Survey companies map quarries, power lines and farmland from sites with no runway. They need an electric fixed-wing survey drone that takes off and lands vertically, then flies long lines over the ground. The buyer runs its own fleet and pays for its own repairs, so parts that suffer in a hard landing or in transport must be replaceable without scrapping the airframe.

Two people bring the aircraft in a van and rig it in the field by hand. It flies outdoors in dry weather, over dusty ground. The camera carriers, chargers and 44.4 V payload supply already exist, and the drone must suit them. The operator's flight permit ends at 25 kg.

| Need | Target or limit |
|---|---|
| Wingspan | 3,200 mm |
| Payload | 5 kg |
| Payload mounting | four M4 screws on 132 × 90 mm, clear view down of 70 mm diameter |
| Mass ready to fly, without payload | 19.6 kg |
| Take-off mass with payload | at most 25 kg |
| Endurance | 3 h of cruise at about 750 W |
| Supply | 44.4 V nominal |
| Cruise speed | at least 18 m/s |
| Short-term vertical lift | at least 1.8 times take-off weight |
| Load in turns and gusts | 2 g |
| Each packed piece, in plan | at most 1.7 × 0.6 m |
| Rigging and packing | no tools |
| Volume | 400 a year |
| Build cost without batteries and payload | at most 6,000 dollars |

---

**Three hours rule out hovering**

I start with energy. At 25 kg, each of four rotors lifts 25 × 9.81 / 4 = 61 N. With 559 mm propellers (0.245 m² of disc), even an ideal rotor needs 61.3^1.5 / √(2 × 1.225 × 0.245) = 620 W, so 2.5 kW in all. Three hours of that is 7.4 kWh. At 260 Wh/kg that means 29 kg of batteries, so a plain multicopter is out.

A wing must carry the cruise. Tilting rotors would save a motor, but they put a bearing and an actuator into the lift path, and the operator would pay for both. I choose four fixed lift rotors and a separate pusher behind the tail. The price is 4 × 423 g = 1.7 kg of lift motors riding idle in cruise.

The lift motors drive 22 × 7.8 inch propellers directly, on two ball bearings each. Each gives 144 N at 4.2 N m peak. Hover at 25 kg takes about 4.2 × 61 / 144 = 1.8 N m, against 1.9 N m lasting. The pusher motor lasts at 1.5 N m; 750 W at 5,000 rpm is 1.4 N m, so close that speed and motor heat have to be measured in cruise.

Four 6S packs of 30 Ah, two in series and two in parallel, give 44.4 V and 2,664 Wh. They weigh 10.2 kg and sit in the nose, where they balance the tail and pusher.

**A wing that comes apart at the body**

The span gives about 1.0 m² of wing. At 21 m/s and 25 kg the lift coefficient is 245 / (270 × 1.0) = 0.91, which a cambered section 14% thick can hold. The chord is 330 mm out to x 590, then tapers.

A one-piece wing would break the packing limit, so each panel parts beside the fuselage. Two carbon sleeves, 19.9 × 17 mm, are bonded into each panel and enter cross tubes in the body. Two 17 mm joiners run through from wing to wing. At 2 g I spread 490 N over the span. The panel then carries 215 N centred at x 897, which is 165 N m where the sleeves end at x 130. If the joiners take it alone, the stress is 165,000 × 8.5 / 3,710 = 380 MPa. I want tube good for at least 600.

Moulded ribs face each other at the joint. They hold the power plugs and flat spring hooks that snap over tongues and are pressed free with a finger. The tailplanes and nose use the same hooks.

For the shells I compare hand-laid laminate with fused bead foam. Laminate is stiffer for its mass but takes hours of labour a shell. At 400 a year and 6,000 dollars I take foam in two-part moulds. To save mass the fuselage has 5 mm skins on 9 mm hoops, and the wings are hollow and closed by glued covers underneath. Ribs, horns and servo bases are injection-moulded polycarbonate. The joint frames and pusher mount are glass-filled nylon. Floors and shelves are laser-cut plywood, and the servo, wiring and controller covers are laser-cut ASA, so changes to them need no tooling.

**Arms that fold beside the wing**

The rotors stand on a 1,000 mm square, on a 30 mm carbon boom under each wing. Left straight, the arms would make each wing pack more than a metre wide, so they fold outward about vertical pins.

The front joint takes the most: 144 N × 367 mm = 53 N m. It closes on its upper edge, 16 mm above the middle of pin and latch, so they share 53 / 0.016 = 3,300 N, or 1,650 N each. A sprung 7075 lever hooks over a lip on the 6061 base. Its 4 × 12 mm shank sees 34 MPa of tension and 160 MPa of bending. The lip is 4 mm thick and loaded 5.5 mm from its root; with the load spread over 23 mm it sees about 150 MPa. All these pieces are milled, because pin bores and hook faces are held to ±0.02 mm so that levers interchange, with a nominal 0.05 mm of play.

The base's plug is 26.9 mm square and 48 mm long, bonded into the boom. At peak its moment is 144 × 402 = 58 N m, which puts 6 × 58,000 / (26.9 × 48²) = 5.6 MPa on the glue if one pair of faces carries it, and about half that if all four share. Four M3 screws back up the bond.

**Tail, controls and legs**

As a first estimate of hinge moments I put the full 270 Pa of cruise pressure on each surface at half its chord. An aileron needs 270 × 0.031 × 0.031 = 0.26 N m and has two servos of 0.4 N m lasting. An elevator needs 0.1 N m and the rudder less, with one servo each. The elevator servos stay in the fuselage. A pointed stud on each arm enters a funnel in the elevator's root, so the tailplane pulls off with no linkage to undo.

The aircraft stands on two folding legs and a skid under the ventral fin. At 2 g a leg carries about 216 N, and its 30 × 10 × 1 mm tube sees 216 × 78 / 261 = 65 MPa. Both legs hang on an 8 mm beam of 7075, screwed into inserts in the front frame. With the nose off, a bent beam can be changed.

**Wires through joints that move**

Each rotor has its own pair of 12 AWG wires and its own plug at the wing root, with 40 A contacts. Two loose turns inside each arm pay out the 32 mm that folding takes. Each battery string has a 150 A fuse and an anti-spark plug under the battery hatch, which serves as the switch. The wings' servo and sensor leads part at the same root plugs and again behind a screwed cover under the wing.

**Building and mending it**

The payload floor, shelves with their avionics, and the fin go into one fuselage half before the other closes it. Tubes, the front frame, ribs and legs follow, then the power board and cruise drive. Each wing gets its spars, rib, covers, servos and aileron, then its boom, held by eight screws, and last the plugs and cover of its wiring. Motors, controllers, propellers and servos come out once their screws, nuts or covers are undone. A wing is replaced by unlatching it; for the nose, the battery plugs are pulled first.

**Check against the brief**

Four changes asked for below, lighter packs, longer front wing sleeves, a fin that screws on and sealed motor bearings, are not in the model that follows yet; all four hold up its release.

- Wingspan: met, 2 × 1,600 mm.
- Payload mounting: met. Four M4 tee nuts sit on 132 × 90 mm over a 70 mm opening.
- Mass without payload: missed. The budget is 19.6 kg; my tally of the pieces is about 22.0 kg, still to be weighed. The packs must shed 2.5 kg, longer wing sleeves included: at 2,664 / 7.7 = 346 Wh/kg their price and peak current have to be worked out.
- Take-off mass and payload: missed together. With 5 kg it comes to 27.0 kg; inside 25 kg it carries 3 kg.
- Endurance: to be tested. Cruise uses 2,250 of 2,664 Wh. The other 414 Wh is about five minutes of hover at an estimated 4.8 kW, with no reserve. The autopilot must be set to turn back while the charge for the way home and a landing, still to be measured, is left.
- Supply: met, 2 × 22.2 = 44.4 V. Whether the existing chargers take these 6S packs, and the payload's lead fits the XT90 socket, has to be asked of the buyer.
- Cruise speed: designed for 21 m/s, to be tested.
- Vertical lift: to be tested. The motors' rating gives 4 × 144 / 245 = 2.35, and 2.2 at 27.0 kg. But at that peak they draw 4 × 87 = 348 A, more than the 300 A of the two strings' fuses. The autopilot must be set to cap the total at 300 A, which leaves about 2.35 × 300 / 348 = 2.0.
- 2 g: missed by estimate. The joiners have margin if they reach 600 MPa, but beyond x 1,075 the foam carries up to 21 N m alone. That is 21,000 / (190 × 5 × 31) = 0.7 MPa in its 5 mm skins, and light bead foam crushes near 0.3. The front sleeve must reach x 1,400, where 3 N m is left. How the hollow bays of the wing tip make room for its groove has to be worked out.
- Packed size: met, inside 1,700 × 600 mm. A wing with arms folded, propellers turned along them and joiners drawn out is 1,470 × 508 mm. The fuselage with its nose off is about 1,390 × 535 mm.
- No tools: met for wings, tailplanes, nose, arms, legs and batteries, whose hooks, levers, plungers and plugs work by hand. Open for the payload: its four M4 screws need a driver, unless they get knobs or it travels mounted.
- Volume: to be tested in production; the moulds and cut sheet are chosen for 400 a year.
- Cost: not costed. Moulded foam, stock tube and cut sheet serve it, but parts and labour must be priced against the 6,000 dollars before release.
- Repair: missed for the fin, which carries the skid but is glued between the fuselage halves. It must screw on from below, with its two braces made parallel so that they slide up into the fuselage, and a plug in the rudder servo's lead. What the screws bite into has to be worked out, as the keel above the fin is only about 5 mm of foam, and so has the braces' way past the tail tubes and wires.

Some weak spots stay open. At 27.0 kg the lift motors hover slightly above their lasting torque, at 1.93 against 1.9 N m, so the mass must come down first. Even at 25 kg, a centre of gravity 20 mm behind the rotor square's centre puts the rear ones at 1.79 × 1.04 = 1.86 N m, and their heat in hover has to be tested. At peak a rotor draws 87 A through 40 A contacts, if only for a second or two. The root plugs must pass that on the bench, hot from hover, or give way to larger ones. The motor bearings have shields and no seals, so this is a dry-weather aircraft. Fine dust gets past shields too, so for dusty ground the motors must come with sealed bearings. By estimate the centre of gravity lies 28 mm ahead of the rotor square's centre when empty and 7 mm ahead with 5 kg, so the front rotors work harder. Taking 2.5 kg from the packs, 268 mm ahead of that centre, moves it to about 3 mm behind when empty and 20 mm behind with 5 kg. The rear rotors then work harder, and stability in cruise must be checked there. The fold joint's strength rests on the sums above until one is loaded to failure.

design.py (build123d, millimetres) builds the pieces and their assembly, and ends with product, the parts list, where each made piece names the folder of its shop programs. Part 1 of 4:

FILE: design.py
"""Pioneer 3200: a fixed-wing VTOL survey drone with four lift rotors on folding booms and a pusher."""

import math
from functools import cache

from build123d import *

# x to starboard, y forward, z up; the origin lies on the floor under the centre of gravity.
# Airframe pieces share this datum; fittings have origins of their own.

SIDES = (1, -1)  # starboard, port
CORNERS = ((1, 1), (-1, 1), (1, -1), (-1, -1))
GLUE = 0.1  # bond line
SEAM = 0.4  # gap round a hatch
DRAFT = 0.7  # of injection mouldings, degrees
RAKE = 0.0012  # draft of a rib's trailing edge, over its chord
PILOT = 1.75  # hole for a 2.2 tapping screw
PLY, SCREWED = 3, 5  # plywood and thin plates; plastic plates that tapping screws bite into
SPACER = (4.5, 2.6, 4)  # in a foam hatch under each screw's head

# Fuselage sections: y, half width, bottom, top, height of the widest line, fullness above and below it
JOINT_RING = (137, 163, 393, 282, 2.9, 4.6)
NOSE_JOINT, NOSE_BACK, BODY_FRONT, TAIL_END = 145, 156, 129, -1130
NOSE_TIP = [(529, 49, 42), (538, 37, 32), (545, 23, 20), (549, 11, 9.5), (550, 4, 3.5)]  # y, half width, half height
TIP_Z, TIP_PLUG = 251, (36, 29, 12)
NOSE = [(529, 49, 209, 293, TIP_Z, 2, 2), (506, 71, 192, 314, 254, 2.2, 2.3), (464, 96, 176, 336, 258, 2.4, 2.8),
        (403, 118, 167, 359, 266, 2.6, 3.4), (339, 127, 164, 374, 272, 2.8, 4), (245, 132, 163, 387, 278, 2.9, 4.5),
        (200, 134.2, 163, 390, 280, 2.9, 4.55), (NOSE_BACK, 136, 163, 392, 282, 2.9, 4.6)]
BODY = [(BODY_FRONT, *JOINT_RING), (0, 133, 166, 392, 284, 2.8, 4.6), (-150, 122, 174, 388, 285, 2.8, 4.4),
        (-315, 109, 185, 380, 286, 2.9, 4.2), (-534, 92, 200, 365, 287, 3, 4), (-787, 73, 217, 348, 287, 3, 3.7),
        (-1010, 57, 233, 333, 286, 3, 3.4), (TAIL_END, 49, 243, 323, 285, 3, 3)]
WALL, HOOP, HOOP_W, HOOPS = 5, 9, 10, (-332, -600, -760)  # skin; depth, width and y of the hoops
# Wing fairing: x, leading edge, trailing edge, thickness, camber, trailing edge's thickness, swell aft
FAIRING = [(50, 100, -325, 60, 19, 14, 10), (80, 114, -322, 62, 17.5, 14, 10), (104, 123, -308, 61, 16, 12, 9),
           (120, 126, -278, 57, 16, 9, 6), (135, 124, -261, 52, 16, 6.5, 3.5), (150, 117, -250, 49, 16, 5, 2),
           (165, 107, -240, 47, 16.5, 3.5, 0.5), (178, 100, -230, 46, 16.5, 3, 0)]
# Antenna fin on the back: z, leading edge, trailing edge, thickness
DORSAL = [(322, -745, -1085, 72), (338, -778, -1074, 48), (352, -812, -1069, 32), (380, -856, -1066, 23),
          (400, -887, -1063, 19), (407, -903, -1062, 15), (410, -922, -1060, 8)]
FLARE = [(108, 367), (130, 353), (147, 339), (141, 323), (135, 303)]  # x, z: the fairing's nose where it meets the body frame
FLARE_FRONT = [(106, 366), (121, 350), (129, 337), (133, 322), (135, 303)]
FLARE_BACK, FLARE_CORE = [(106, 364), (129, 354), (151, 343), (138, 327), (131, 303)], [(126, 352), (135, 346), (143, 338), (140, 328), (137, 320)]
FAIRING_BAYS, FAIRING_FLOOR = [(-190, -122), (-92, 35), (65, 88)], 131  # hollows behind the stub rib: y; x
VENT = (5, -321, 309)  # in each side, under the avionics: diameter, y, z
PEGS = [(110, -1), (-210, -1), *((y, -1) for y in HOOPS), *((y, 1) for y in HOOPS[1:]), (-1000, 1)]  # y; keel or spine
PEG_D, PEG_L = 3.5, 4

# Bays
ROOF = 335  # ceiling of the payload bay
BULKHEAD = (-262, -253)
PORTAL = (212, 143, 28, 263.5)  # way through the nose joint: width, height, corner, centre z
FLANGE = 9  # foam behind each nose frame
STRINGER_X, STRINGER_H = 107, 22
RAIL_X, RAIL_Z, RAIL_L, RAIL_IN = 114, 282, 280, 100  # nose tubes 10 x 8 slide into sleeves 12 x 10
FLOOR = Plane((0, 125, 174)).rotated((-2.6, 0, 0))  # underside of the payload floor
FLOOR_SHAPE = [(80, -4, 8), (76, -350, 8)]  # half outlines: x, y, corner radius
FLOOR_BAY = (-140, -24)  # hollow under the floor
PAYLOAD_BOLTS, TEE_NUT = (132, 90, -215), (15, 1, 5.4)  # M4: width, length, middle; flange, its thickness, barrel
TEE_NUT_L = 2.5  # the barrel ends inside the floor, so that the payload is clamped on the plywood
LENS_D, PAYLOAD_SOCKET = 70, (61, -310)  # the camera looks down through the belly hatch; its socket on the floor
SHELF_Z = 322
AVIONICS_SHELF = [(105, -266, 4), (95.5, -392, 4)]
RECEIVER_SHELF = [(94.5, -404, 4), (81.5, -565, 4)]
POWER_BAY, POWER_Y = (130, 45), 106.5
CLEAT_W, CLEAT_SCREWS = 11, 28  # the bay's floor is screwed up against two cleats
BOARD, BOARD_HOLES, STUD_H = (126, 42, 2), (118, 34), 12
INLET_X, INLET_HOLE, POLE_Y = 51, 5.2, 6.5  # battery leads; each terminal has its plus ahead of the middle and its minus behind
LIFT_X, CRUISE_X, BRANCH_X = (14.5, 7.5), -21.5, (19.8, 22.6, 25.4)  # front and rear rotor; pusher; autopilot, servo regulator and payload
CAN_AT = (32, -14.5)
BOARD_SLOT = (5, 17, 2)  # cable way: width, length, corner
PACK, PACK_Y, TRAY_Z = (200, 90, 62), 268, 200  # 6S 30 Ah packs, the middle of the four, top of the tray
TRAY_SHAPE = [(74, 361.8, 8), (85, 166, 8)]
STRAP_W, STRAP_PITCH, STRAP_T, STRAP_X = 20, 48, 1.2, 68
TRAY_RIBS, TRAY_RIB_W = (178, 244, 292, 352), 9
NOSE_PEGS = [*((y, -1) for y in TRAY_RIBS), (495, 1)]
NOSE_PLATE = (362, 150, 186, 250)  # y, width, bottom, top
ESC_SEAT = Plane((0, -450, 194)).rotated((-3.9, 0, 0))  # on the belly
CRUISE_ESC, ESC_SINK, ESC_COVER, ESC_SCREWS = (47, 85, 16), (39, 77, 4), (66, 108, 2), (58, 70)

# Hatches
CANOPY_Z = 358
CANOPY = [(120, 75, 35), (120, -75, 300), (82, -252, 22)]
SPINE = Plane((0, -252, 370)).rotated((3.8, 0, 0))  # seat of the two lids behind the canopy
LID = [(63, 0, 1), (63, -60, 150), (52, -131, 20)]
GNSS_HATCH = [(39, -158, 18), (36, -309, 18)]
GNSS_SCREWS = [(0, -163), (0, -304), (32.5, -233), (-32.5, -233)]
BELLY_HATCH = [(55, -150, 16), (55, -280, 16)]
BELLY_SCREWS = [(x, y) for x in (46, -46) for y in (-162, -268)]
POWER_COVER, POWER_SEAT = [(70, 140, 4), (70, 89, 14)], 374
POWER_SCREWS = [(64, 112, 389.4), (-64, 112, 389.4), (0, 94, 394.5)]
BATTERY_HATCH = [(465, 300), (175, 322)]  # its lower corners from the side: y, z
LEDGE, TONGUE = 8, (50, 11, 5)  # tongue: width, reach, thickness
BATTERY_TONGUE_Z = 319
LATCHES = [Pos(0, 175.5, 391) * Rot(0, 0, 180) * Rot(2.7, 0, 0), Pos(0, 74.5, 393) * Rot(0.5, 0, 0), Pos(0, -253.3, 383.7) * Rot(3.3, 0, 0)]
LATCH_PLATES = [(32, 42), (32, 42), (16, 28)]
LATCH_BODY, LATCH_THROW, BOLT, BOLT_Z, BOLT_BEVEL = (10, 27, 11), 3.5, (4, 6), -6.5, 30  # the bolt is bevelled over its whole throw
KEEPER, KEEPER_AT, BOLT_PLAY = (40, 15, 2), (2.6, -8.1), 0.6  # takes the bolt's load in place of the foam: size; y, z from the latch
ANTENNAS, ANTENNA_D, ANTENNA_H = [(113, 396.5), (-716, 353.5)], 28, 56  # y, foot
ANTENNA_PLATE_D = 34

# Wing: x, leading edge, trailing edge, thickness, rise of the trailing edge
WING_Z, INCIDENCE, CAMBER = 340, 2.9, 0.36  # leading edge; degrees; camber over thickness
STUB_X, WING_JOINT, WING_ROOT = 178, 193.5, 211
WING = [(WING_ROOT, 100, -230, 46, 0), (590, 100, -230, 46, 0), (1450, 100, -194, 39, 0)]
WING_TIP = [WING[-1], (1490, 98, -192, 38, 1), (1530, 91, -190, 35, 5), (1560, 78, -189, 31, 12),
            (1580, 58, -188, 25, 18), (1593, 28, -187, 17, 23), (1600, -25, -187, 7, 26)]
LIGHT_SEAT = [(1522, 110), (1524, 68), (1600, 52)]  # groove round the seat of a tip light
SPARS, SPAR_Z, SLEEVE = (50, -107), 344, (19.9, 17, 945)  # 20 tube, ground to slide in the cross tubes
SLEEVE_X, JOINERS, CROSS_TUBE = 130, (1150, 1000), (21, 20, 387)
COVER_Y, COVER_Z, COVER_END = (-178, 76), 333, 1490  # underside covers of the bays
COVER_STEP = (890, -124)  # beside the aileron the cover is narrower: from x, back to y
REAR_BAY, MAIN_BAYS, TIP_BAYS = (-172, -114), [(-100, 43), (57, 72)], [(-118, -46), (-40, 47), (53, 72)]  # y
INNER_SPANS = [(217, 298), (304, 392), (405, 478), (522, 638), (644, 762), (768, 884)]  # x between the ribs
MIDDLE_SPANS, TIP_SPANS = [(890, 1005), (1011, 1059)], [(1080, 1152), (1158, 1231), (1237, 1285), (1291, 1385), (1391, 1484)]
DUCT_Y, DUCT_W, DUCT_TOP = -14, 24, 351.3  # wiring way through the ribs
PLUGS_Y, PLUG_Z, PLUG_GAP = (14, -29), 346, 6.8  # two 7W2 in each wing joint: one for the front rotor, one for the rear
STUB_DUCT, ROOT_DUCT, BOOM_SLOT = (-44, 29), (-60, 29), (70, 18)
WIRING_HATCH, WIRING_AT, WIRING_RIM = (64, 100, 1.5), (416, -16, 328), 7  # under the plugs of boom and servos
LEAD_PLUGS_Y = (-45, -7.5, -54)  # inner servo, airspeed sensor, outer servo
QS8, XT90, LEAD_PLUG = (26, 12, 24, 24, 14), (21, 10.4, 13, 17, 10), (8, 4, 13, 12, 7)  # width, thickness, length of socket, plug and its nose
NOSE_PLUG_Z = 358
PITOT = (1033, 12, 304)  # x, y of its mast, z of its tube
PITOT_FOOT, PITOT_SEAT = (16, 30, 1.5), 329.3  # let into the wing's cover
FILM = 0.3

# Tail
TAIL_Z, TAIL_STUB, TAIL_JOINT, TAIL_ROOT, TAIL_TE = 304, 59, 73, 86, -1110
TAILPLANE = [(TAIL_ROOT, -891, 24), (430, -940, 18)]  # x, leading edge, thickness
TAILPLANE_TIP = [TAILPLANE[-1], (442, -943, 17), (451, -952, 14), (455.5, -970, 10), (457.5, -1000, 5)]
TAIL_FAIRING = (-887, 24, 6)  # leading edge, thickness, swell round the servo
SERVO_BLISTER = (-1068, -1015, 321)  # over each elevator servo: y from and to, top
TAIL_SPARS, TAIL_SPAR_X = [(-935, 125), (-1000, 380)], 8  # y, length; inner end
TAIL_TUBE = (10, 8, 146)
TAIL_PLATE = (33, -1098, -900, 280, 312)  # inner face, y from and to, z from and to
SKID_H = 12
FIN = [(SKID_H, -934, 15), (240, -778, 27)]  # z, leading edge, thickness
FIN_TE, FIN_SEAT = -1072, Plane((0, -787, 221)).rotated((-4.1, 0, 0))
BRACE, BRACES = (10, 318, 2), [(-968, 14, 0), (-924, 56, 26)]  # y, z of the foot, lean forward
PUSHER_Z, PUSHER_MOUNT, PUSHER_CORNER = 284, (76, 58, 22), 7
PUSHER_PLATE, PUSHER_SCREWS, PUSHER_WIRES = 3, (68, 43), -22.5  # the screws lie clear of the motor's bell
PUSHER_BLADE = 59

# Control surfaces. In a hinge frame x runs along the hinge line, y forward, and the horn points to -z
HINGE_GAP, BEVEL, END_GAP = 1.5, 25, 3
AILERON_LINE, AILERON_SWEEP, AILERON = (0, -166.5, 336), 1.1, (898, 1405)
AILERON_HINGES, AILERON_HORNS = (947, 1081, 1222, 1358), (1038, 1264)
ELEVATOR_LINE, ELEVATOR, ELEVATOR_HINGES = (0, -1060, TAIL_Z), (89, 371), (98, 170, 330)
TORQUE_TUBE, TORQUE_Y, TORQUE_SEAT = (5, 3, 250), -21, 12.5  # along each elevator from its socket in the drive horn
RUDDER_LINE, RUDDER = Plane((0, -1028, 0), x_dir=(0, 0, 1), z_dir=(-1, 0, 0)), (33, 220)
RUDDER_HINGES, RUDDER_HORN, RUDDER_LEAD_Y = (48, 92, 136, 205), 167, -901
HINGE = (4, 18, 3.6)  # width, length and thickness of a leaf
HORN_PLATE, HORN_T, HORN_Y, HORN_EYE = (36, 21, 2), 2.5, -18, (4.5, -29)
AILERON_LINK, RUDDER_LINK = (5.4, 13, 90, -1), (3.6, 8, 88, -3.2)  # horn seat's height and slope; servo axis y, z
SERVO_ARM, PUSHROD, BALL_X = 22, 95, 4.5
SERVO = (-30, -3.5, -6.5, 22.5, 13)  # case along the shaft, across it, thickness
SERVO_LUGS, SERVO_LUG_X = (-9, 25), -7.5  # holes 34 apart; underside of the lugs
SERVO_BASE, SERVO_BASE_Y, SERVO_SCREWS = (66, 54), 8, (59, 47)
ELEVATOR_ARM_X, STUD_R, STUD, STUD_POINT, STUD_THREAD = 70, 12, (4.2, 15), (1, 2.8), 6.5  # point: tip, length
FUNNEL, HORN_FACE = (14, 6), 9.5  # mouth and depth of the stud's way into the drive horn; half height of the horn's face
DROOP_STOP = (-0.95, -6.8, -4.6)  # lip on the tailplane's rib that holds a loose elevator at 23.5 degrees: y; z from and to
LUG_BOSS = (4.4, 3)  # behind the tail rib's web, so that the servo's screws bite two diameters deep

# Ribs, frames and latch hooks
WEB, BAND, PROUD, PARTED = 2, 1.7, 0.4, 0.3  # web and band of a rib; over the foam; gap at a joint
# A hook is a flat spring hasp: its eye drops over a tongue in the other rib's web, and the pull lies in the strip's plane
HOOK = (25, 16, 0.4, 8.5)  # reach, width, thickness, foot
HOOK_SCREWS, HOOK_BOSS, HOOK_BEND = [(5, -4.6), (-5, -4.6)], 8, 0.6
HOOK_EYE, HOOK_RAMP = (21, 25.15, 7), (28, 5, 35)  # eye: from, to, width; ramp: start, length, angle
CATCH, CATCH_ROOM, PRELOAD = (6.4, 2.2), 6.5, 0.2  # tongue: width, height; depth of its window; the hook presses on the window's edge
FINGER = (3, 22.5, 20)  # notch in both bands over a hook: from, to, width
WING_HOOKS, WING_HOOK_Z = (14, -72), 330
TAIL_HOOK_Y, TAIL_HOOK_Z = -968, 295
NOSE_HOOKS, NOSE_HOOK_X, CHEEK = (226, 306), 132, (30, 9)  # cheek round each hook: height, reach over the nose
RIB_NOTCHES, RIB_NOTCH = (72, -85), (7, 2.5)  # in the crown of each wing's rib
PORTAL_LIP = (1.9, 8)  # stiffens the body frame
RING_Z, RING_EYE, RING_BOSS = 364, 15, 6.4  # balance ring: its screw, and its eye above that
DSUB_A, DSUB_E = (39.1, 33.3, 24.6), (30.8, 25, 16.3)  # D-sub shells A and E: flange, holes, nose

# Booms
ROTOR, BOOM_Z, BOOM, ARM = 500, 317, (30, 1.5), (25, 23)
FOLDS = {1: 133, -1: -262}
BOOM_NOTCH = -175  # where the boom comes out of the wing's top
BOOM_BOLTS, SADDLE = (19, 25), (32, 12, 14)  # boom mount: width, top over the sleeve's axis, corner
BOOM_FLOAT = 1.6  # the rear mount's holes are slots, for the foam's scatter
WING_SLOTS = (24, 24, 4.5)  # over the boom mounts: pitch, length between centres, width
FOLD_HALF, FOLD_BORE, BASE_L = 16, 21, 11
PLUG_L = 48  # the fold base's plug carries the arm's moment into the boom, and is bonded there with epoxy
MOUTH_SCREW = 10  # from the boom's end: a screw above and one below hold the mouth on the plug
FLANK_SCREW = PLUG_L - 6  # a screw in each flank, under the wing, holds the plug's inner end
FOLD_SCREWS = ((MOUTH_SCREW, 0), (FLANK_SCREW, 90))  # each pair: depth, turn about the boom's axis
SOCKET_L, SOCKET_BLOCK, SOCKET_D, ARM_SEAT, ARM_SCREW = 42, 14, 31, 10, 28
KNUCKLE_X, KNUCKLE_R, KNUCKLE_H = 20.2, 4, 16
LIP, LEVER_PIVOT, LEVER_H, LEVER_SWING, LEVER_HEEL = (22.5, 4, 1.5), (-21.5, 10), 12, 12, 1.5
PIN_PRESSED, PIN_FREE = 3.97, 4.03  # reamed for hardened 4 m6 pins
FOLD_PLACE = 0.02  # plus or minus, on the faces and pin bores that set the play of the fold's latch
SPRING_Y, SPRING_SEAT, SPRING_D, SPRING_L, SPRING_WIRE = 24, -14, 7, 10, 0.8
MOUNT, MOUNT_TOP, MOUNT_BOTTOM, MOUNT_WALL, MOUNT_DECK = (50, 82, 7), 18, -15, 1.6, 2.5
NECK_D, NECK_L, NECK_SEAT, NECK_SCREW = 29, 38, 34, 16
MOUNT_SCREWS, MOUNT_COVER, DRAINS = (41, 73), 1.5, (2.5, 76)  # drains: diameter, pitch
MOUNT_SLOT, MOUNT_VENT, NECK_BORE, MOUNT_POST = (18, 8, -24), 16, 16, 9.5  # phase wires' slot: length, width, y
NECK_WALL, GROMMET_BORE = MOUNT_WALL + NECK_L - NECK_SEAT, 12
LIFT_ESC = (45, 76)
LEAD_IN, CABLE_EDGE, PLAY = 0.5, 1, 0.1
MOTOR_D, MOTOR_BOLTS = 72.8, 35  # 6518-size outrunner: four M4 on this circle
LIFT_H, CRUISE_H, PUSHER_COLLAR = 42.4, 50.4, (24, 8)
MOTOR_WAY, WINDING_Z = (16, 9, -23.5), 7.5  # for the phase wires through a motor's base: width, length, y
PROP_HUB, PROP_SCREWS, PUSHER_HUB = 7, 20, 15
LIFT_BLADE = [(10, 24, 7, 0), (28, 29, 6.5, -1), (50, 37, 5.5, 0), (75, 44, 5, 0), (105, 46, 4.5, -1), (150, 41, 3.8, -2),
              (195, 34, 3, -3), (240, 25, 2.3, -3), (279, 15, 1.5, -1)]  # radius, width, thickness, sweep
PUSHER_BLADES = [(9, 18, 11, 0), (35, 20, 9, 0), (70, 29, 7, 1), (110, 36, 6, 1), (155, 35, 5, 0), (200, 28, 3.6, -2),
                 (240, 19, 2.4, -4), (266, 8, 1.4, -7)]
LIFT_PITCH, PUSHER_PITCH, PARKED = 198, 330, 45

# Landing gear
# The pivots lie low on the legs, so that both legs fold level without meeting
GEAR_Y, GEAR_PIVOT, LEG_SPLAY, LEG_FOLD = 135, (160, 123), 38, 128
BEAM_T, BEAM_Z, UPRIGHT, LUG_R, LUG_TAPER = 8, (177, 188), (109, 120, 267), 5, 8  # upright: x from and to, top
BEAM_SCREWS, INSERT, INSERT_BOSS = [(s * x, z) for s in SIDES for x, z in ((100, 183), (114.5, 260))], (5, 6), (10, 6)  # M4
LEG, LEG_TOP, LEG_L, TENON_L = (10, 30, 1), 20, 120, 20
KNUCKLE_T, KNUCKLE_TOP, FORK_FLOOR, FORK_R = 14, 34, -15.6, 3
FOOT_R, LEG_PIVOT_D = 7, 5.1
LOCK_Z, LOCK_STROKE, LOCK_THREAD = 26, 5, (8, 10)  # index plunger above the pivot
WASHER_T, WASHER_ROOM = 0.5, 0.65  # a wave washer, and the gap in which it presses


# ---------------------------------------------------------------- sections and outer bodies

CUT, KEEP = Mode.SUBTRACT, Mode.INTERSECT
UP = (Align.CENTER, Align.CENTER, Align.MIN)
DOWN = (Align.CENTER, Align.CENTER, Align.MAX)
FAR = 2000
SLOPE = math.tan(math.radians(DRAFT))


def slab(x=(-FAR, FAR), y=(-FAR, FAR), z=(-FAR, FAR)):
    """The room between pairs of planes."""
    (x0, x1), (y0, y1), (z0, z1) = sorted(x), sorted(y), sorted(z)
    return Solid.make_box(x1 - x0, y1 - y0, z1 - z0, Plane((x0, y0, z0)))


def about(middle, width):
    return middle - width / 2, middle + width / 2


def rod(d, start, way, length, taper=0):
    """A round boss or hole; it narrows by taper degrees."""
    plane = Plane(start, z_dir=way)
    return Solid.make_cone(d / 2, d / 2 - length * math.tan(math.radians(taper)), length, plane) if taper else Solid.make_cylinder(d / 2, length, plane)


def pilot(mouth, way, depth, d=PILOT + 0.1):
    """A cored hole for a screw, from just outside its mouth."""
    return rod(d, Vector(mouth) - Vector(way) * 0.2, way, depth + 0.2, 0.55)


def rounded(corners):
    """A face through corners (x, y, radius)."""
    with BuildSketch() as sketch:
        points = [c[:2] for c in corners]
        area = sum(a[0] * b[1] - a[1] * b[0] for a, b in zip(points, points[1:] + points[:1]))
        Polygon(*(points if area > 0 else points[::-1]), align=None)
        for x, y, radius in corners:
            if radius:
                fillet(sketch.vertices().sort_by_distance((x, y, 0))[0], radius)
    return sketch.face()


def plan(half, inset=0):
    """A symmetric outline from its starboard corners, listed from the front."""
    ends = {0: -inset, len(half) - 1: inset}
    side = [(x - inset, y + ends.get(k, 0), max(r - inset, 1)) for k, (x, y, r) in enumerate(half)]
    return rounded(side + [(-x, y, r) for x, y, r in side[::-1]])


def prism(face, plane, start, end):
    return Solid.extrude(plane.offset(start) * face, plane.z_dir * (end - start))


def ring(y, half, bottom, top, mid, full_above, full_below, grow=0):
    """A fuselage section: a superellipse above and another below the widest line."""
    points = []
    for k in range(24):
        c, s = math.cos(k * math.pi / 12), math.sin(k * math.pi / 12)
        n, high = (full_above, top - mid) if s > 0 else (full_below, mid - bottom)
        r = (abs(c) ** n + abs(s) ** n) ** (-1 / n)
        points.append((-(half + grow) * r * c, y, mid + (high + grow) * r * s))
    return Wire([Edge.make_spline(points, periodic=True, parameters=list(range(25)))])


def foil(chord, thick, camber=0, tail=3, swell=0, grow=0, until=1, steps=8):
    """Points (aft, up) of a NACA four-digit section, from the upper trailing edge round the nose to the lower."""
    def point(t):
        u = t * t
        half = 5 * thick * (0.2969 * abs(t) - 0.126 * u - 0.3516 * u**2 + 0.2843 * u**3 - 0.1036 * u**4)
        half += tail / 2 * u + swell * 17.7 * u**6 * (1 - u)
        return Vector(u * chord, camber * (1 - ((u - 0.4) / (0.4 if u < 0.4 else 0.6)) ** 2) + math.copysign(half, t))

    points = []
    for k in range(steps, -steps - 1, -1):
        t = math.sqrt(until) * k / steps
        along = (point(t + 0.001) - point(t - 0.001)).normalized()
        p = point(t) + Vector(-along.Y, along.X) * grow
        points.append((p.X, p.Y))
    return points


def closed(points):
    return Wire([Edge.make_spline(points, parameters=list(range(len(points)))), Edge.make_line(points[-1], points[0])])


def chord_z(y):
    return WING_Z - (WING[0][1] - y) * math.tan(math.radians(INCIDENCE))


def wing_section(x, front, back, thick, rise=0, camber=None, **shape):
    chord = front - back
    points = foil(chord, thick, camber or CAMBER * thick, **shape)
    return closed([(x, front - u, chord_z(front - u) + h + rise * u / chord) for u, h in points])


def root_section(x, grow=0, until=1):
    return wing_section(x, *WING[0][1:], grow=grow, until=until)


def tail_section(x, front, thick, **shape):
    return closed([(x, front - u, TAIL_Z + h) for u, h in foil(front - TAIL_TE, thick, **shape)])


def tail_root_section(x, grow=0, until=1):
    return tail_section(x, *TAILPLANE[0][1:], grow=grow, until=until)


def tail_stub_section(x, grow=0, until=1):
    front, thick, swell = TAIL_FAIRING
    return tail_section(x, front, thick, swell=swell, grow=grow, until=until, steps=12)


def fin_section(z, front, thick, back=FIN_TE, **shape):
    return closed([(h, front - u, z) for u, h in foil(front - back, thick, **shape)])


def ruled(*sections):
    return Solid.make_loft(sections, ruled=True)


def centre_line(rows, y, side):
    """Height of the middle of the wall at the keel (-1) or the spine (1)."""
    a, b = next((a, b) for a, b in zip(rows, rows[1:]) if a[0] >= y >= b[0])
    k = 3 if side > 0 else 2
    return a[k] + (b[k] - a[k]) * (y - a[0]) / (b[0] - a[0]) - side * HOOP / 2


@cache
def nose_skin():
    return Solid.make_loft([ring(*row) for row in NOSE])


@cache
def nose_room(wall=WALL):
    return ruled(*(ring(*row, grow=-wall * (1.25 if row[0] > 450 else 1)) for row in NOSE[1:]))


@cache
def body_skin():
    """The fuselage with both wing fairings."""
    fairing = Solid.make_loft([wing_section(x, front, back, thick, camber=camber, tail=tail, swell=swell)
                               for x, front, back, thick, camber, tail, swell in FAIRING])
    return Solid.make_loft([ring(*row) for row in BODY]).fuse(fairing, fairing.mirror(Plane.YZ))


@cache
def body_room(wall=WALL):
    return ruled(*(ring(*row, grow=-wall) for row in BODY))


@cache
def wing_panel():
    return ruled(*(wing_section(*row) for row in WING))


@cache
def wing_skin():
    return wing_panel().fuse(Solid.make_loft([wing_section(*row) for row in WING_TIP]))


@cache
def tailplane_panel():
    return ruled(*(tail_section(*row) for row in TAILPLANE))


@cache
def fin_skin():
    return ruled(*(fin_section(*row) for row in FIN))


def aileron_line(side=1):
    return Plane(AILERON_LINE).rotated((0, 0, side * AILERON_SWEEP)).location


def surface_blank(span):
    """What a control surface keeps of its wing, in its hinge frame: a nose bevelled on both faces."""
    back = -HINGE_GAP - 30 * math.tan(math.radians(BEVEL))
    half = [(-HINGE_GAP, 1.5, 0), (back, 31.5, 0), (-120, 31.5, 0)]
    return prism(rounded(half + [(y, -z, 0) for y, z, _ in half[::-1]]), Plane.YZ, *span)


def surface_gap(span):
    return slab((span[0] - END_GAP, span[1] + END_GAP), (-130, HINGE_GAP), (-40, 40))


def hinge_slots(stations, side):
    """Slots for the hinges, open to one face."""
    width, length, thick = HINGE
    return [slab(about(x, width + GLUE), about(0, 2 * length + 1), (-side * (thick + GLUE) / 2, side * 30)) for x in stations]


def horn_seat(link):
    return Pos(0, HORN_Y, link[0]) * Rot(link[1], 0, 0)


def horn_pocket(link):
    width, length, _ = HORN_PLATE
    return [horn_seat(link) * slab(about(0, width + 0.4), about(0, length + 0.4), (0, 10)),
            horn_seat(link) * slab(about(0, HORN_T + GLUE), (-8.2, 8.2), (-30, 1))]


def servo_seat(link):
    return Pos(0, link[2], link[3])


def servo_pocket(link):
    width, length = SERVO_BASE
    return servo_seat(link) * slab(about(0, width + 0.4), about(SERVO_BASE_Y, length + 0.4), (-30, SERVO[4] / 2 + 1.3 + GLUE))


def hook_frame(origin, along, out):
    return Plane(origin, x_dir=along, z_dir=out).location


def wing_hooks(side=1):
    return [hook_frame((side * (STUB_X + HOOK[0]), y, WING_HOOK_Z), (-side, 0, 0), (0, 0, -1)) for y in WING_HOOKS]


def tail_hooks(side=1):
    return [hook_frame((side * (TAIL_STUB + HOOK[0]), TAIL_HOOK_Y, TAIL_HOOK_Z), (-side, 0, 0), (0, 0, -1))]


def nose_hooks(side=1):
    return [hook_frame((side * NOSE_HOOK_X, BODY_FRONT + HOOK[0], z), (0, -1, 0), (side, 0, 0)) for z in NOSE_HOOKS]


def hook_room(frames):
    """In the foam behind a catch."""
    return [f * slab((HOOK[0] - 1, HOOK[0] + 10), about(0, HOOK[1] + 2), (-10, 0.6)) for f in frames]


def boss_room(frames, z, depth=HOOK_BOSS + 0.3):
    """In the foam behind a hook's foot."""
    return [f * slab((-depth, 0), about(0, HOOK[1]), z) for f in frames]


def latch_pocket(k, depth=LATCH_BODY[2] + GLUE):
    width, length = LATCH_PLATES[k]
    return [LATCHES[k] * s for s in (slab(about(0, width + 0.2), (-length - 0.1, 2), (-1.5, 10)),
                                     slab(about(0, LATCH_BODY[0] + 0.2), (-LATCH_BODY[1] - 0.1, 2), (-depth, 0)))]


def latch_block(k):
    """The foam that a hollow hatch keeps round its latch."""
    return LATCHES[k] * slab((-14, 14), (-36, 9), (-LATCH_BODY[2] - WALL, 9))


def strike(k):
    return LATCHES[k] * slab(about(0, BOLT[0] + BOLT_PLAY), (-2, LATCH_THROW + 0.5), about(BOLT_Z, BOLT[1] + BOLT_PLAY))


def keeper_seat(k):
    return LATCHES[k] * slab(about(0, KEEPER[0] + 0.2), (-1, KEEPER_AT[0] + GLUE), (KEEPER_AT[1] - KEEPER[1] / 2 - GLUE, 5))


def battery_opening(gap=0):
    (front, low), (back, high) = BATTERY_HATCH
    return prism(rounded([(front - gap, low, 20), (back + gap, high, 42), (back + gap, 450, 0), (front - gap, 450, 0)]), Plane.YZ, -200, 200)


def tongue(y, z, way, gap=0):
    width, reach, thick = TONGUE
    return slab(about(0, width + 2 * gap), (y - way * 12, y + way * (reach + 3 * gap)), (z - gap, z + thick + gap))


def portal_outline(grow=0):
    width, height, corner, z = PORTAL
    return plan([(width / 2, z + height / 2, corner), (width / 2, z - height / 2, corner)], -grow)


def portal(start, end):
    return prism(portal_outline(), Plane.XZ, -start, -end)


def flare(*sections):
    """The blend from the fuselage into the wing fairing's nose, through (y, points)."""
    return ruled(*(closed([(x, y, z) for x, z in points]) for y, points in sections))


def brace_places():
    return [Pos(0, y, z) * Rot(-lean, 0, 0) for y, z, lean in BRACES]


def brace_slots(port):
    return [p * slab((-port, BRACE[2] / 2 + GLUE / 2), about(0, BRACE[0] + 0.2), (-0.2, BRACE[1] + 0.2)) for p in brace_places()]


def oblong(width, length, corner, y=0):
    return [(width / 2, y + length / 2, corner), (width / 2, y - length / 2, corner)]


def body_openings():
    """Seats of the hatches in the fuselage."""
    return [prism(plan(CANOPY), Plane.XY, CANOPY_Z - PLY, 420), prism(plan(CANOPY, LEDGE), Plane.XY, ROOF - 15, CANOPY_Z),
            prism(plan([(63, 5, 1), *LID[1:]]), SPINE, 0, 30), prism(plan([(63, -12, 10), *LID[1:]], LEDGE), SPINE, -15, 1),
            prism(plan(GNSS_HATCH), SPINE, PLY - SCREWED, 30), prism(plan(GNSS_HATCH, LEDGE), SPINE, -15, 1),
            prism(plan(POWER_COVER, -SEAM), Plane.XY, POWER_SEAT, 420), prism(plan(BELLY_HATCH), FLOOR, -30, 1),
            prism(plan(oblong(*ESC_COVER[:2], 10), -GLUE), ESC_SEAT, -10, ESC_COVER[2] + SCREWED), keeper_seat(1),
            rod(ANTENNA_PLATE_D + 0.2, (0, ANTENNAS[1][0], ANTENNAS[1][1] - PLY), (0, 0, 1), 15)]


def pusher_cup(grow=0):
    width, height, depth = PUSHER_MOUNT
    return prism(plan(oblong(width, height, PUSHER_CORNER, PUSHER_Z), -grow), Plane.XZ, -TAIL_END + 1, -TAIL_END - depth - grow)


def saddle_corners(grow=0):
    """Side view of a boom mount about its sleeve; grown, it is open below."""
    half, top, low = SADDLE[0] / 2 + grow, SADDLE[1] + grow, BOOM_Z + BOOM[0] / 2 - SPAR_Z - 50 * grow
    return [(half, low, 0), (half, top, SADDLE[2] + grow), (-half, top, SADDLE[2] + grow), (-half, low, 0)]


def channel(d, y, z, start, end):
    """A round-topped groove along x, open below."""
    with BuildSketch() as sketch:
        with Locations((y, z)):
            Circle(d / 2)
            Rectangle(d, 30, align=(Align.CENTER, Align.MAX))
    return prism(sketch.face(), Plane.YZ, start, end)


def stringer(*wall):
    """A rib along the inside of a wall, which runs through (y, x)."""
    ends = [(STRINGER_X, wall[-1][0], 0), (STRINGER_X, wall[0][0], 0)]
    return prism(rounded([(x, y, 0) for y, x in wall] + ends), Plane.XY, *about(RAIL_Z, STRINGER_H))


def rail_groove(d, start, end):
    return prism(rounded([(95, RAIL_Z - (d + GLUE) / 2, 0), (RAIL_X + (d + GLUE) / 2, RAIL_Z - (d + GLUE) / 2, d / 2 - 0.2),
                          (RAIL_X + (d + GLUE) / 2, RAIL_Z + (d + GLUE) / 2, d / 2 - 0.2), (95, RAIL_Z + (d + GLUE) / 2, 0)]), Plane.XZ, -start, -end)


def port(piece):
    with BuildPart() as other:
        add(piece)
        mirror(about=Plane.YZ, mode=Mode.REPLACE)
    return other.part




@cache
def fuselage_shell():
    """The starboard half without its pegs."""
    (inner, rear, fore, low, high), (back, front, top) = TAIL_PLATE, SERVO_BLISTER
    with BuildPart() as hoops:
        # With the ledge for the shelves, the antenna's seat and the keel over the fin
        add([*(slab(y=about(y, HOOP_W)) for y in HOOPS), slab(y=(RECEIVER_SHELF[1][1] - 6, BULKHEAD[1]), z=about(SHELF_Z + PLY / 2, 13)),
             slab(about(0, 50), about(ANTENNAS[1][0], 50), (SHELF_Z, FAR)), slab(about(0, 40), (-FAR, HOOPS[-1]), (0, PUSHER_Z))])
        add(body_room(HOOP), mode=CUT)
    with BuildPart() as room:
        add(body_room())
        add(hoops.part, mode=CUT)
        add([slab(y=(BULKHEAD[0], FAR), z=(ROOF, FAR)), slab(y=(BODY_FRONT - FLANGE, FAR)), slab(y=BULKHEAD),
             SPINE.location * slab(y=(-322, 0), z=(-7, 60)), FLOOR.location * slab(y=(-355, 10), z=(-30, 0)).cut(slab(about(0, 130), FLOOR_BAY)),
             ESC_SEAT.location * slab(y=about(0, ESC_COVER[1] + 12), z=(-30, 10)),
             slab((inner + PLY, FAR), (-FAR, fore + 12), (low + 8, FAR)), slab(y=(-FAR, rear - 3))], mode=CUT)
    with BuildPart() as shell:
        add(body_skin())
        add([Solid.make_loft([fin_section(z, front, thick, back) for z, front, back, thick in DORSAL]),
             ruled(tail_stub_section(35, -0.3), tail_stub_section(TAIL_STUB + 2, -0.3))])
        add(prism(rounded([(back, TAIL_Z, 0), (back + 3, top, 6), (front - 3, top, 6), (front, TAIL_Z, 0)]), Plane.YZ, 30, TAIL_STUB - GLUE))
        add(flare((BODY_FRONT - 34, FLARE_BACK), (BODY_FRONT, [(x - PROUD, z) for x, z in FLARE])))
        split(bisect_by=Plane.YZ)
        add([room.part, ruled(tail_stub_section(TAIL_STUB, PROUD + GLUE), tail_stub_section(TAIL_ROOT, PROUD + GLUE))], mode=CUT)
        add(body_openings(), mode=CUT)
        # Ways through the front flange and the bulkhead, bays, and slots for the plywood
        add([portal(BODY_FRONT - 20, BODY_FRONT + 1), prism(plan(oblong(150, 100, 25, 266)), Plane.XZ, -BULKHEAD[1] - 5, -BULKHEAD[0] + 5),
             slab(about(0, POWER_BAY[0]), about(POWER_Y + 1, POWER_BAY[1] + 2), (ROOF - 5, POWER_SEAT + 1)),
             slab(about(0, POWER_BAY[0] + 2 * CLEAT_W + 0.2), about(POWER_Y + 1, POWER_BAY[1] + 2), (ROOF - 5, ROOF + SCREWED)),
             prism(plan(FLOOR_SHAPE, -GLUE), FLOOR, 0, 12),
             *(FLOOR.location * slab((-1, (PAYLOAD_BOLTS[0] + TEE_NUT[0] + 1) / 2), about(y, TEE_NUT[0] + 1), (-1.5, 1)) for y in about(PAYLOAD_BOLTS[2], PAYLOAD_BOLTS[1])),
             *(prism(plan(s, -GLUE), Plane.XY, SHELF_Z - GLUE, SHELF_Z + PLY + GLUE) for s in (AVIONICS_SHELF, RECEIVER_SHELF)),
             slab((-1, inner + PLY), (rear - GLUE, fore + GLUE), (low - GLUE, high + GLUE)),
             prism(plan(oblong(CRUISE_ESC[0] + 3, CRUISE_ESC[1] + 6, 3)), ESC_SEAT, 0, 20),
             pusher_cup(GLUE), rod(52, (0, rear + 5, PUSHER_Z), (0, -1, 0), 25)], mode=CUT)
        # Tubes, wing wiring, fin, elevator servo, catches
        add([*(rod(CROSS_TUBE[0] + GLUE, (-1, y, SPAR_Z), (1, 0, 0), 200) for y in SPARS),
             *(slab((-1, 117), about(y, 9), (SPAR_Z, CANOPY_Z)) for y in SPARS),
             *(rod(TAIL_TUBE[0] + GLUE, (-1, y, TAIL_Z), (1, 0, 0), 90) for y, _ in TAIL_SPARS),
             prism(*windows((*STUB_DUCT, *about(PLUG_Z, 16))), Plane.YZ, 90, 200), rod(VENT[0], (80, *VENT[1:]), (1, 0, 0), 40),
             slab((0, 80), (ELEVATOR_LINE[1] - 12, ELEVATOR_LINE[1] + 28), about(TAIL_Z, SERVO[4] + 0.6)),
             ruled(*(fin_section(*row, grow=GLUE) for row in FIN)) & (FIN_SEAT.location * slab(z=(-30, 0))),
             *brace_slots(5), slab((-5, 3), about(RUDDER_LEAD_Y, 8), (200, 250)),
             rod(14, (0, ANTENNAS[1][0], 330), (0, 0, 1), 25), strike(1), tongue(CANOPY[-1][1], CANOPY_Z, -1, 0.3),
             SPINE.location * tongue(LID[-1][1], 0, -1, 0.3),
             *hook_room(wing_hooks() + tail_hooks() + nose_hooks())], mode=CUT)
        # Room for the frame's bosses, and the hollows of the fairing
        (low_x, low_z), (high_x, high_z), boss = *BEAM_SCREWS[:2], INSERT_BOSS[0] / 2 + 0.2
        add([slab((-1, low_x + boss), (BODY_FRONT - FLANGE - 1, FAR), (low_z - boss, low_z + 40)),
             slab((low_x, high_x + boss), (BODY_FRONT - INSERT_BOSS[1] - 0.3, FAR), about(high_z, 2 * boss))], mode=CUT)
        hollow = ruled(*(root_section(x, -WALL, 0.85) for x in (FAIRING_FLOOR, STUB_X + 1)))
        add([hollow & slab(y=y) for y in FAIRING_BAYS], mode=CUT)
        add(stringer((BODY_FRONT - 3, 133.5), (0, 130), (NOSE_JOINT - RAIL_L - 5, 120)))
        add(rail_groove(12, NOSE_JOINT - RAIL_L - GLUE, NOSE_JOINT), mode=CUT)
    return shell.part


def pegs(rows, places, grow=0):
    return [rod(PEG_D + grow, (1, y, centre_line(rows, y, side)), (-1, 0, 0), PEG_L + 1 + grow) for y, side in places]


def make_fuselage_right():
    with BuildPart() as half:
        add(fuselage_shell())
        add(pegs(BODY, PEGS))
    return half.part


def make_fuselage_left():
    with BuildPart() as half:
        add(fuselage_shell().mirror(Plane.YZ))
        add(pegs(BODY, PEGS, 0.2), mode=CUT)
    return half.part


def tip_section(depth, grow=0):
    """Of the cone in which the nose's tip sits: depth 0 at the skin, 1 at its floor."""
    (y, *rim), (*floor, length) = NOSE_TIP[0], TIP_PLUG
    half_width, half_height = (a + (b - a) * depth + grow for a, b in zip(rim, floor))
    return Plane.XZ.shift_origin((0, 0, TIP_Z)).offset(length * depth - y) * Wire([Edge.make_ellipse(half_width, half_height)])


def tip_socket():
    return [ruled(tip_section(-0.3, GLUE), tip_section(1.1, GLUE)), Solid.extrude(Face(tip_section(1, -3)), (0, -15, 0))]


@cache
def nose_shell():
    y, width, low, high = NOSE_PLATE
    with BuildPart() as room:
        add(nose_room())
        add([slab(y=(-FAR, NOSE_BACK + FLANGE)), slab(y=(-FAR, BATTERY_HATCH[1][0] + 1), z=(372, FAR)),
             slab(y=(BATTERY_HATCH[0][0] - 1, FAR), z=(BATTERY_TONGUE_Z - 7, FAR)),
             *(slab(y=about(rib, TRAY_RIB_W), z=(0, TRAY_Z - PLY)) for rib in TRAY_RIBS), slab(y=(y - 6, y + 9), z=(0, TRAY_Z - PLY))], mode=CUT)
    with BuildPart() as shell:
        add(nose_skin())
        split(bisect_by=Plane.YZ)
        add([room.part, battery_opening()], mode=CUT)
        add([portal(NOSE_BACK - 1, NOSE_BACK + 20), *tip_socket(), tongue(BATTERY_HATCH[0][0], BATTERY_TONGUE_Z, 1, 0.3), strike(0), keeper_seat(0),
             prism(plan(TRAY_SHAPE, -GLUE), Plane.XY, TRAY_Z - PLY, TRAY_Z + 5),
             slab(about(0, width + 0.2), (y - GLUE, y + PLY + GLUE), (low - GLUE, high)),
             slab((-1, 17), (0, NOSE_BACK + 15), about(NOSE_PLUG_Z, 14)), *boss_room(nose_hooks(), (-40, -2), WEB + FLANGE + 0.5)], mode=CUT)
        add(stringer((NOSE_JOINT - RAIL_IN + RAIL_L + 5, 124.5), (245, 129), (NOSE_BACK + 3, 132.5)))
        add(rail_groove(10, NOSE_JOINT, NOSE_JOINT - RAIL_IN + RAIL_L + GLUE), mode=CUT)
    return shell.part


def make_nose_right():
    with BuildPart() as half:
        add(nose_shell())
        add(pegs(NOSE, NOSE_PEGS))
    return half.part


def make_nose_left():
    with BuildPart() as half:
        add(nose_shell().mirror(Plane.YZ))
        add(pegs(NOSE, NOSE_PEGS, 0.2), mode=CUT)
    return half.part


def make_nose_tip():
    with BuildPart() as tip:
        for y, half_width, half_height in NOSE_TIP:
            with BuildSketch(Plane.XZ.shift_origin((0, 0, TIP_Z)).offset(-y)):
                Ellipse(half_width, half_height)
        loft()
        add(ruled(tip_section(0), tip_section(1)))
    return tip.part


def make_battery_hatch():
    with BuildPart() as hatch:
        add(nose_skin())
        add(battery_opening(SEAM), mode=KEEP)
        add(nose_room().cut(latch_block(0), slab(about(0, TONGUE[0]), (BATTERY_HATCH[0][0] - 12, FAR), (BATTERY_TONGUE_Z + 1, FAR))), mode=CUT)
        add(tongue(BATTERY_HATCH[0][0], BATTERY_TONGUE_Z, 1))
        add(latch_pocket(0), mode=CUT)
    return hatch.part


def make_canopy():
    with BuildPart() as canopy:
        add(body_skin())
        add(prism(plan(CANOPY, SEAM), Plane.XY, CANOPY_Z, 420), mode=KEEP)
        dish = body_skin().moved(Pos(0, 0, -WALL - 0.5)) & prism(plan(CANOPY, 12), Plane.XY, CANOPY_Z - 1, 420)
        add(dish.cut(latch_block(1)), mode=CUT)
        add(tongue(CANOPY[-1][1], CANOPY_Z, -1))
        add([*latch_pocket(1), strike(2), keeper_seat(2)], mode=CUT)
    return canopy.part


def make_avionics_lid():
    with BuildPart() as lid:
        add(body_skin())
        add(prism(plan([(63, -0.8, 1), *LID[1:]], SEAM), SPINE, 0, 30), mode=KEEP)
        add(SPINE.location * tongue(LID[-1][1], 0, -1))
        add(latch_pocket(2, 30), mode=CUT)
    return lid.part


def make_gnss_hatch():
    with BuildPart() as hatch:
        add(body_skin())
        add(prism(plan(GNSS_HATCH, SEAM), SPINE, PLY, 30), mode=KEEP)
        with Locations(SPINE), Locations(*GNSS_SCREWS):
            Cylinder((SPACER[0] + GLUE) / 2, 60, mode=CUT)
    return hatch.part


def make_belly_hatch():
    with BuildPart() as hatch:
        add(body_skin())
        add(prism(plan(BELLY_HATCH, SEAM), FLOOR, -30, -PLY), mode=KEEP)
        with Locations(FLOOR), Locations(*BELLY_SCREWS):
            Cylinder((SPACER[0] + GLUE) / 2, 60, mode=CUT)
        with Locations(FLOOR), Locations((0, PAYLOAD_BOLTS[2])):
            Cylinder(LENS_D / 2, 60, mode=CUT)
    return hatch.part


def aileron_servo_pockets():
    return [aileron_line() * Pos(x, 0, 0) * servo_pocket(AILERON_LINK) for x in AILERON_HORNS]


def wing_bays():
    rows = ((INNER_SPANS, [REAR_BAY, *MAIN_BAYS]), (MIDDLE_SPANS, MAIN_BAYS), (TIP_SPANS, TIP_BAYS))
    with BuildPart() as bays:
        add(wing_skin().moved(Pos(0, 0, -WALL)))
        add([slab(x, y, (COVER_Z - 1, 400)) for spans, across in rows for x in spans for y in across], mode=KEEP)
    return bays.part


def cover_seat(start, end, gap=0, top=COVER_Z):
    """The room of the underside covers between two stations."""
    (back, front), (step_x, step_y) = COVER_Y, COVER_STEP
    rear = [(end, step_y + gap), (step_x - gap, step_y + gap), (step_x - gap, back + gap)] if end > step_x else [(end, back + gap)]
    return prism(rounded([(x, y, 0) for x, y in ((start, front - gap), (end, front - gap), *rear, (start, back + gap))]), Plane.XY, 300, top)


def cover_dish():
    return [wing_panel().moved(Pos(0, 0, WALL)) & slab(x, REAR_BAY) for x in INNER_SPANS]


def wiring_opening(grow):
    return Pos(*WIRING_AT) * prism(plan(oblong(*WIRING_HATCH[:2], 4), -grow), Plane.XY, -10, 10)

@cache
def make_wing_right():
    boom = about(ROTOR, BOOM[0] + 0.4)
    with BuildSketch() as groove:
        with BuildLine():
            FilletPolyline(*LIGHT_SEAT, radius=8)
        trace(line_width=3)
    with BuildPart() as wing:
        add(wing_skin())
        add([cover_seat(0, COVER_END), slab(boom, z=(300, BOOM_Z + BOOM[0] / 2)), slab(boom, (-FAR, BOOM_NOTCH)),
             aileron_line() * surface_gap(AILERON), *(aileron_line() * s for s in hinge_slots(AILERON_HINGES, 1))], mode=CUT)
        add(wing_bays(), mode=CUT)
        add([*(channel(SLEEVE[0] + GLUE, y, SPAR_Z, 0, SLEEVE_X + SLEEVE[2] + 1) for y in SPARS),
             *(Pos(0, y, SPAR_Z) * prism(rounded(saddle_corners(0.2)), Plane.YZ, *boom) for y in SPARS),
             slab((0, ROTOR + 30), ROOT_DUCT, (300, DUCT_TOP)), slab((ROTOR, AILERON_HORNS[1]), about(DUCT_Y, DUCT_W), (300, DUCT_TOP)),
             *aileron_servo_pockets()], mode=CUT)
        # Slots over the boom mounts, and the seat of the tip light
        for y in SPARS:
            with BuildSketch(Plane((ROTOR, y, SPAR_Z - 1))):
                with GridLocations(WING_SLOTS[0], 0, 2, 1):
                    SlotCenterToCenter(*WING_SLOTS[1:], rotation=90)
            extrude(amount=40, mode=CUT)
        add([prism(face, Plane.XY, *z) for face in groove.faces() for z in ((343.5, 380), (300, 336))], mode=CUT)
    return wing.part


def make_wing_left():
    return port(make_wing_right())


@cache
def make_inner_cover_right():
    with BuildPart() as cover:
        add(wing_panel())
        add(cover_seat(WING_ROOT + 0.2, ROTOR - BOOM[0] / 2 - 0.3, 0.2), mode=KEEP)
        add([*cover_dish(), wiring_opening(GLUE)], mode=CUT)
    return cover.part


def make_inner_cover_left():
    return port(make_inner_cover_right())


@cache
def make_outer_cover_right():
    with BuildPart() as cover:
        add(wing_skin())
        add(cover_seat(ROTOR + BOOM[0] / 2 + 0.3, COVER_END - 0.2, 0.2), mode=KEEP)
        add([*cover_dish(), *aileron_servo_pockets(), rod(4 + GLUE, (*PITOT[:2], 300), (0, 0, 1), 50),
             slab(about(PITOT[0], PITOT_FOOT[0] + 0.2), about(PITOT[1], PITOT_FOOT[1] + 0.2), (300, PITOT_SEAT))], mode=CUT)
    return cover.part


def make_outer_cover_left():
    return port(make_outer_cover_right())


@cache
def make_aileron_right():
    with BuildPart() as aileron:
        add(wing_panel())
        add(aileron_line() * surface_blank(AILERON), mode=KEEP)
        add([aileron_line() * s for s in hinge_slots(AILERON_HINGES, 1)], mode=CUT)
        add([aileron_line() * Pos(x, 0, 0) * s for x in AILERON_HORNS for s in horn_pocket(AILERON_LINK)], mode=CUT)
    return aileron.part


def make_aileron_left():
    return port(make_aileron_right())


@cache
def make_tailplane_right():
    line = Pos(ELEVATOR_LINE)
    with BuildPart() as tailplane:
        add(tailplane_panel())
        add(Solid.make_loft([tail_section(*row) for row in TAILPLANE_TIP]))
        add([line * surface_gap((0, ELEVATOR[1])), *(line * s for s in hinge_slots(ELEVATOR_HINGES, -1))], mode=CUT)
        add([channel(TAIL_TUBE[1] + GLUE, y, TAIL_Z, 0, TAIL_SPAR_X + length + 1) for y, length in TAIL_SPARS], mode=CUT)
        add(boss_room(tail_hooks(), (-7.2, 12)), mode=CUT)
    return tailplane.part


def make_tailplane_left():
    return port(make_tailplane_right())


@cache
def make_elevator_right():
    line = Pos(ELEVATOR_LINE)
    with BuildPart() as elevator:
        add(tailplane_panel())
        add(line * surface_blank(ELEVATOR), mode=KEEP)
        add([line * s for s in hinge_slots(ELEVATOR_HINGES, -1)], mode=CUT)
        add(line * channel(TORQUE_TUBE[0] + GLUE, TORQUE_Y, 0, 0, ELEVATOR[0] - TORQUE_SEAT + TORQUE_TUBE[2] + 1), mode=CUT)
    return elevator.part


def make_elevator_left():
    return port(make_elevator_right())


def skid_room(grow=0, until=0.96):
    return ruled(fin_section(WEB + 1 - grow, *FIN[0][1:], grow=grow - BAND - 0.2, until=until - 0.002),
                 fin_section(SKID_H + 0.5, *FIN[0][1:], grow=grow - BAND, until=until))


def fin_pockets():
    """Open to starboard: for the hinges, the servo and its lead."""
    line = RUDDER_LINE.location
    return [*(line * s for s in hinge_slots(RUDDER_HINGES, -1)), line * Pos(RUDDER_HORN, 0, 0) * servo_pocket(RUDDER_LINK),
            slab((-2, 30), about(RUDDER_LEAD_Y, 10), (RUDDER_HORN - 25, 250))]


def make_fin():
    with BuildPart() as fin:
        add(fin_skin())
        add(FIN_SEAT.location * slab(z=(0, 60)), mode=CUT)
        add(skid_room(-GLUE, 0.86))
        add([RUDDER_LINE.location * surface_gap(RUDDER), *fin_pockets(), *brace_slots(30)], mode=CUT)
    return fin.part


def make_rudder():
    line = RUDDER_LINE.location
    with BuildPart() as rudder:
        add(fin_skin())
        add(line * surface_blank(RUDDER), mode=KEEP)
        add([line * s for s in hinge_slots(RUDDER_HINGES, -1)], mode=CUT)
        add([line * Pos(RUDDER_HORN, 0, 0) * s for s in horn_pocket(RUDDER_LINK)], mode=CUT)
    return rudder.part


# ---------------------------------------------------------------- injection mouldings


def rib_tray(section, back, face, until):
    """A web with a band round it, along x: the outer body and the room inside."""
    way, lean = math.copysign(1, face - back), abs(face - back) * SLOPE
    outer = ruled(section(back, PROUD + lean), section(face, PROUD, 1 - RAKE))
    inner = ruled(section(back + way * WEB, PROUD + lean - BAND - 0.3, until - RAKE), section(face + way * 0.1, PROUD + 2 * lean - BAND - 0.3, until))
    return outer, inner


def hook_bosses(frames, depth):
    """Two bosses under each hook's foot, and their holes. Where the foot lies on the web, they stand behind it."""
    places = [f * Pos(0, y, z) for f in frames for y, z in HOOK_SCREWS]
    boss = rod(4.8, (1 - depth, 0, 0), (1, 0, 0), depth - 1, DRAFT) if depth > WEB else rod(4.8, (-1, 0, 0), (-1, 0, 0), HOOK_BOSS - 1, DRAFT)
    return [p * boss for p in places], [p * pilot((0, 0, 0), (-1, 0, 0), HOOK_BOSS - 1.2) for p in places]


def finger_notches(frames, joint, end):
    """One rib's half of the notch through which a finger presses each hook: from the joint to an end, along the hook."""
    mouth, half = joint - math.copysign(1, end - joint), FINGER[2] / 2
    notch = rounded([(mouth, -half - 0.5, 0), (end, -half, 3), (end, half, 3), (mouth, half + 0.5, 0)])
    return [f * prism(notch, Plane.XY, -1, 14) for f in frames]


def catches(frames, depth):
    """For each hook a window in the web with the tongue that stands into it, and the finger's notch in a band of this depth."""
    reach, width, *_ = HOOK
    window = slab((reach - WEB - 0.3, reach + 1), about(0, width + 1), (-CATCH_ROOM, -PRELOAD)).cut(slab(y=about(0, CATCH[0]), z=(-CATCH[1], 1)))
    return [f * window for f in frames] + finger_notches(frames, reach - depth, FINGER[1])


def plug_frames(way, side=1):
    """The faces of the flanges of a wing joint's sockets (1) or plugs (-1), z toward the mate."""
    return [Plane((side * (WING_JOINT - way * PLUG_GAP / 2), y, PLUG_Z), x_dir=(0, 1, 0), z_dir=(side * way, 0, 0)).location for y in PLUGS_Y]


def nose_plug_frames():
    return [Plane((0, NOSE_JOINT - way * PLUG_GAP / 2, NOSE_PLUG_Z), x_dir=(1, 0, 0), z_dir=(0, way, 0)).location for way in SIDES]


def plug_seats(frames, shell, depth):
    """Bosses under each D-sub's flange, and their holes with the window for its back."""
    _, holes, nose = shell
    return ([f * rod(4.8, (x, 0, -depth + 1), (0, 0, 1), depth - 1.8, DRAFT) for f in frames for x in about(0, holes)],
            [*(f * slab(about(0, nose + 2.6), about(0, 11), (-depth - 1, 0)) for f in frames),
             *(f * pilot((x, 0, -0.8), (0, 0, -1), depth) for f in frames for x in about(0, holes))])


def tube_seats(d, back, face, places, way=(1, 0, 0)):
    """Bosses round the tubes that cross a rib, and their bores."""
    along, depth = Vector(way) * math.copysign(1, face - back), abs(face - back)
    starts = [Vector(p) + Vector(way) * back for p in places]
    return ([rod(d + 3.8, p + along, along, depth - 1, DRAFT) for p in starts],
            [Solid.make_cone(d / 2 + 0.03, d / 2 + 0.03 + (depth + 2) * 0.009, depth + 2, Plane(p - along, z_dir=along)) for p in starts])


@cache
def make_stub_rib_right():
    outer, inner = rib_tray(root_section, STUB_X, WING_JOINT, 0.987)
    tubes = tube_seats(CROSS_TUBE[0], STUB_X, WING_JOINT, [(0, y, SPAR_Z) for y in SPARS])
    plug = plug_seats(plug_frames(1), DSUB_A, WING_JOINT - PLUG_GAP / 2 - STUB_X)
    # The balance ring's boss is braced by a rib from band to band, which passes between the sockets
    between = sum(PLUGS_Y) / 2
    with BuildSketch(Plane.YZ.offset(STUB_X + 1)) as brace:
        with BuildLine():
            FilletPolyline((between, 320), (between, RING_Z - 10), (0, RING_Z), (0, 380), radius=2)
        trace(line_width=1.9)
    with BuildPart() as gusset:
        extrude(brace.sketch, WING_JOINT - PLUG_GAP / 2 - STUB_X - 2, dir=(1, 0, 0), taper=DRAFT)
        add(ruled(root_section(STUB_X, -0.5), root_section(WING_JOINT, -0.5)), mode=KEEP)
    with BuildPart() as rib:
        add(outer)
        add(inner, mode=CUT)
        add([*tubes[0], *plug[0], gusset.part, rod(RING_BOSS, (STUB_X + 1, 0, RING_Z), (1, 0, 0), WING_JOINT - STUB_X - 2.2, DRAFT)])
        add([*tubes[1], *plug[1], *catches(wing_hooks(), WING_JOINT - STUB_X), pilot((WING_JOINT - 1.2, 0, RING_Z), (-1, 0, 0), 13, 2.5),
             slab((WING_JOINT - 1.3, FAR), about(0, 9), (RING_Z + 4, FAR))], mode=CUT)
    return rib.part


def make_stub_rib_left():
    return port(make_stub_rib_right())


@cache
def make_wing_rib_right():
    face = WING_JOINT + PARTED
    outer, inner = rib_tray(root_section, WING_ROOT, face, 0.987)
    tubes = tube_seats(SLEEVE[0], WING_ROOT, face, [(0, y, SPAR_Z) for y in SPARS])
    plug = plug_seats(plug_frames(-1), DSUB_A, WING_ROOT - WING_JOINT - PLUG_GAP / 2)
    hooks = hook_bosses(wing_hooks(), WING_ROOT - STUB_X - HOOK[0])
    with BuildPart() as rib:
        add(outer)
        add(inner, mode=CUT)
        add([*tubes[0], *plug[0], *hooks[0]])
        add([*tubes[1], *plug[1], *hooks[1], *finger_notches(wing_hooks(), STUB_X + HOOK[0] - face, FINGER[0])], mode=CUT)
        add([slab((0, face + RIB_NOTCH[1]), about(y, RIB_NOTCH[0]), (SPAR_Z + 10, FAR)) for y in RIB_NOTCHES], mode=CUT)
    return rib.part


def make_wing_rib_left():
    return port(make_wing_rib_right())
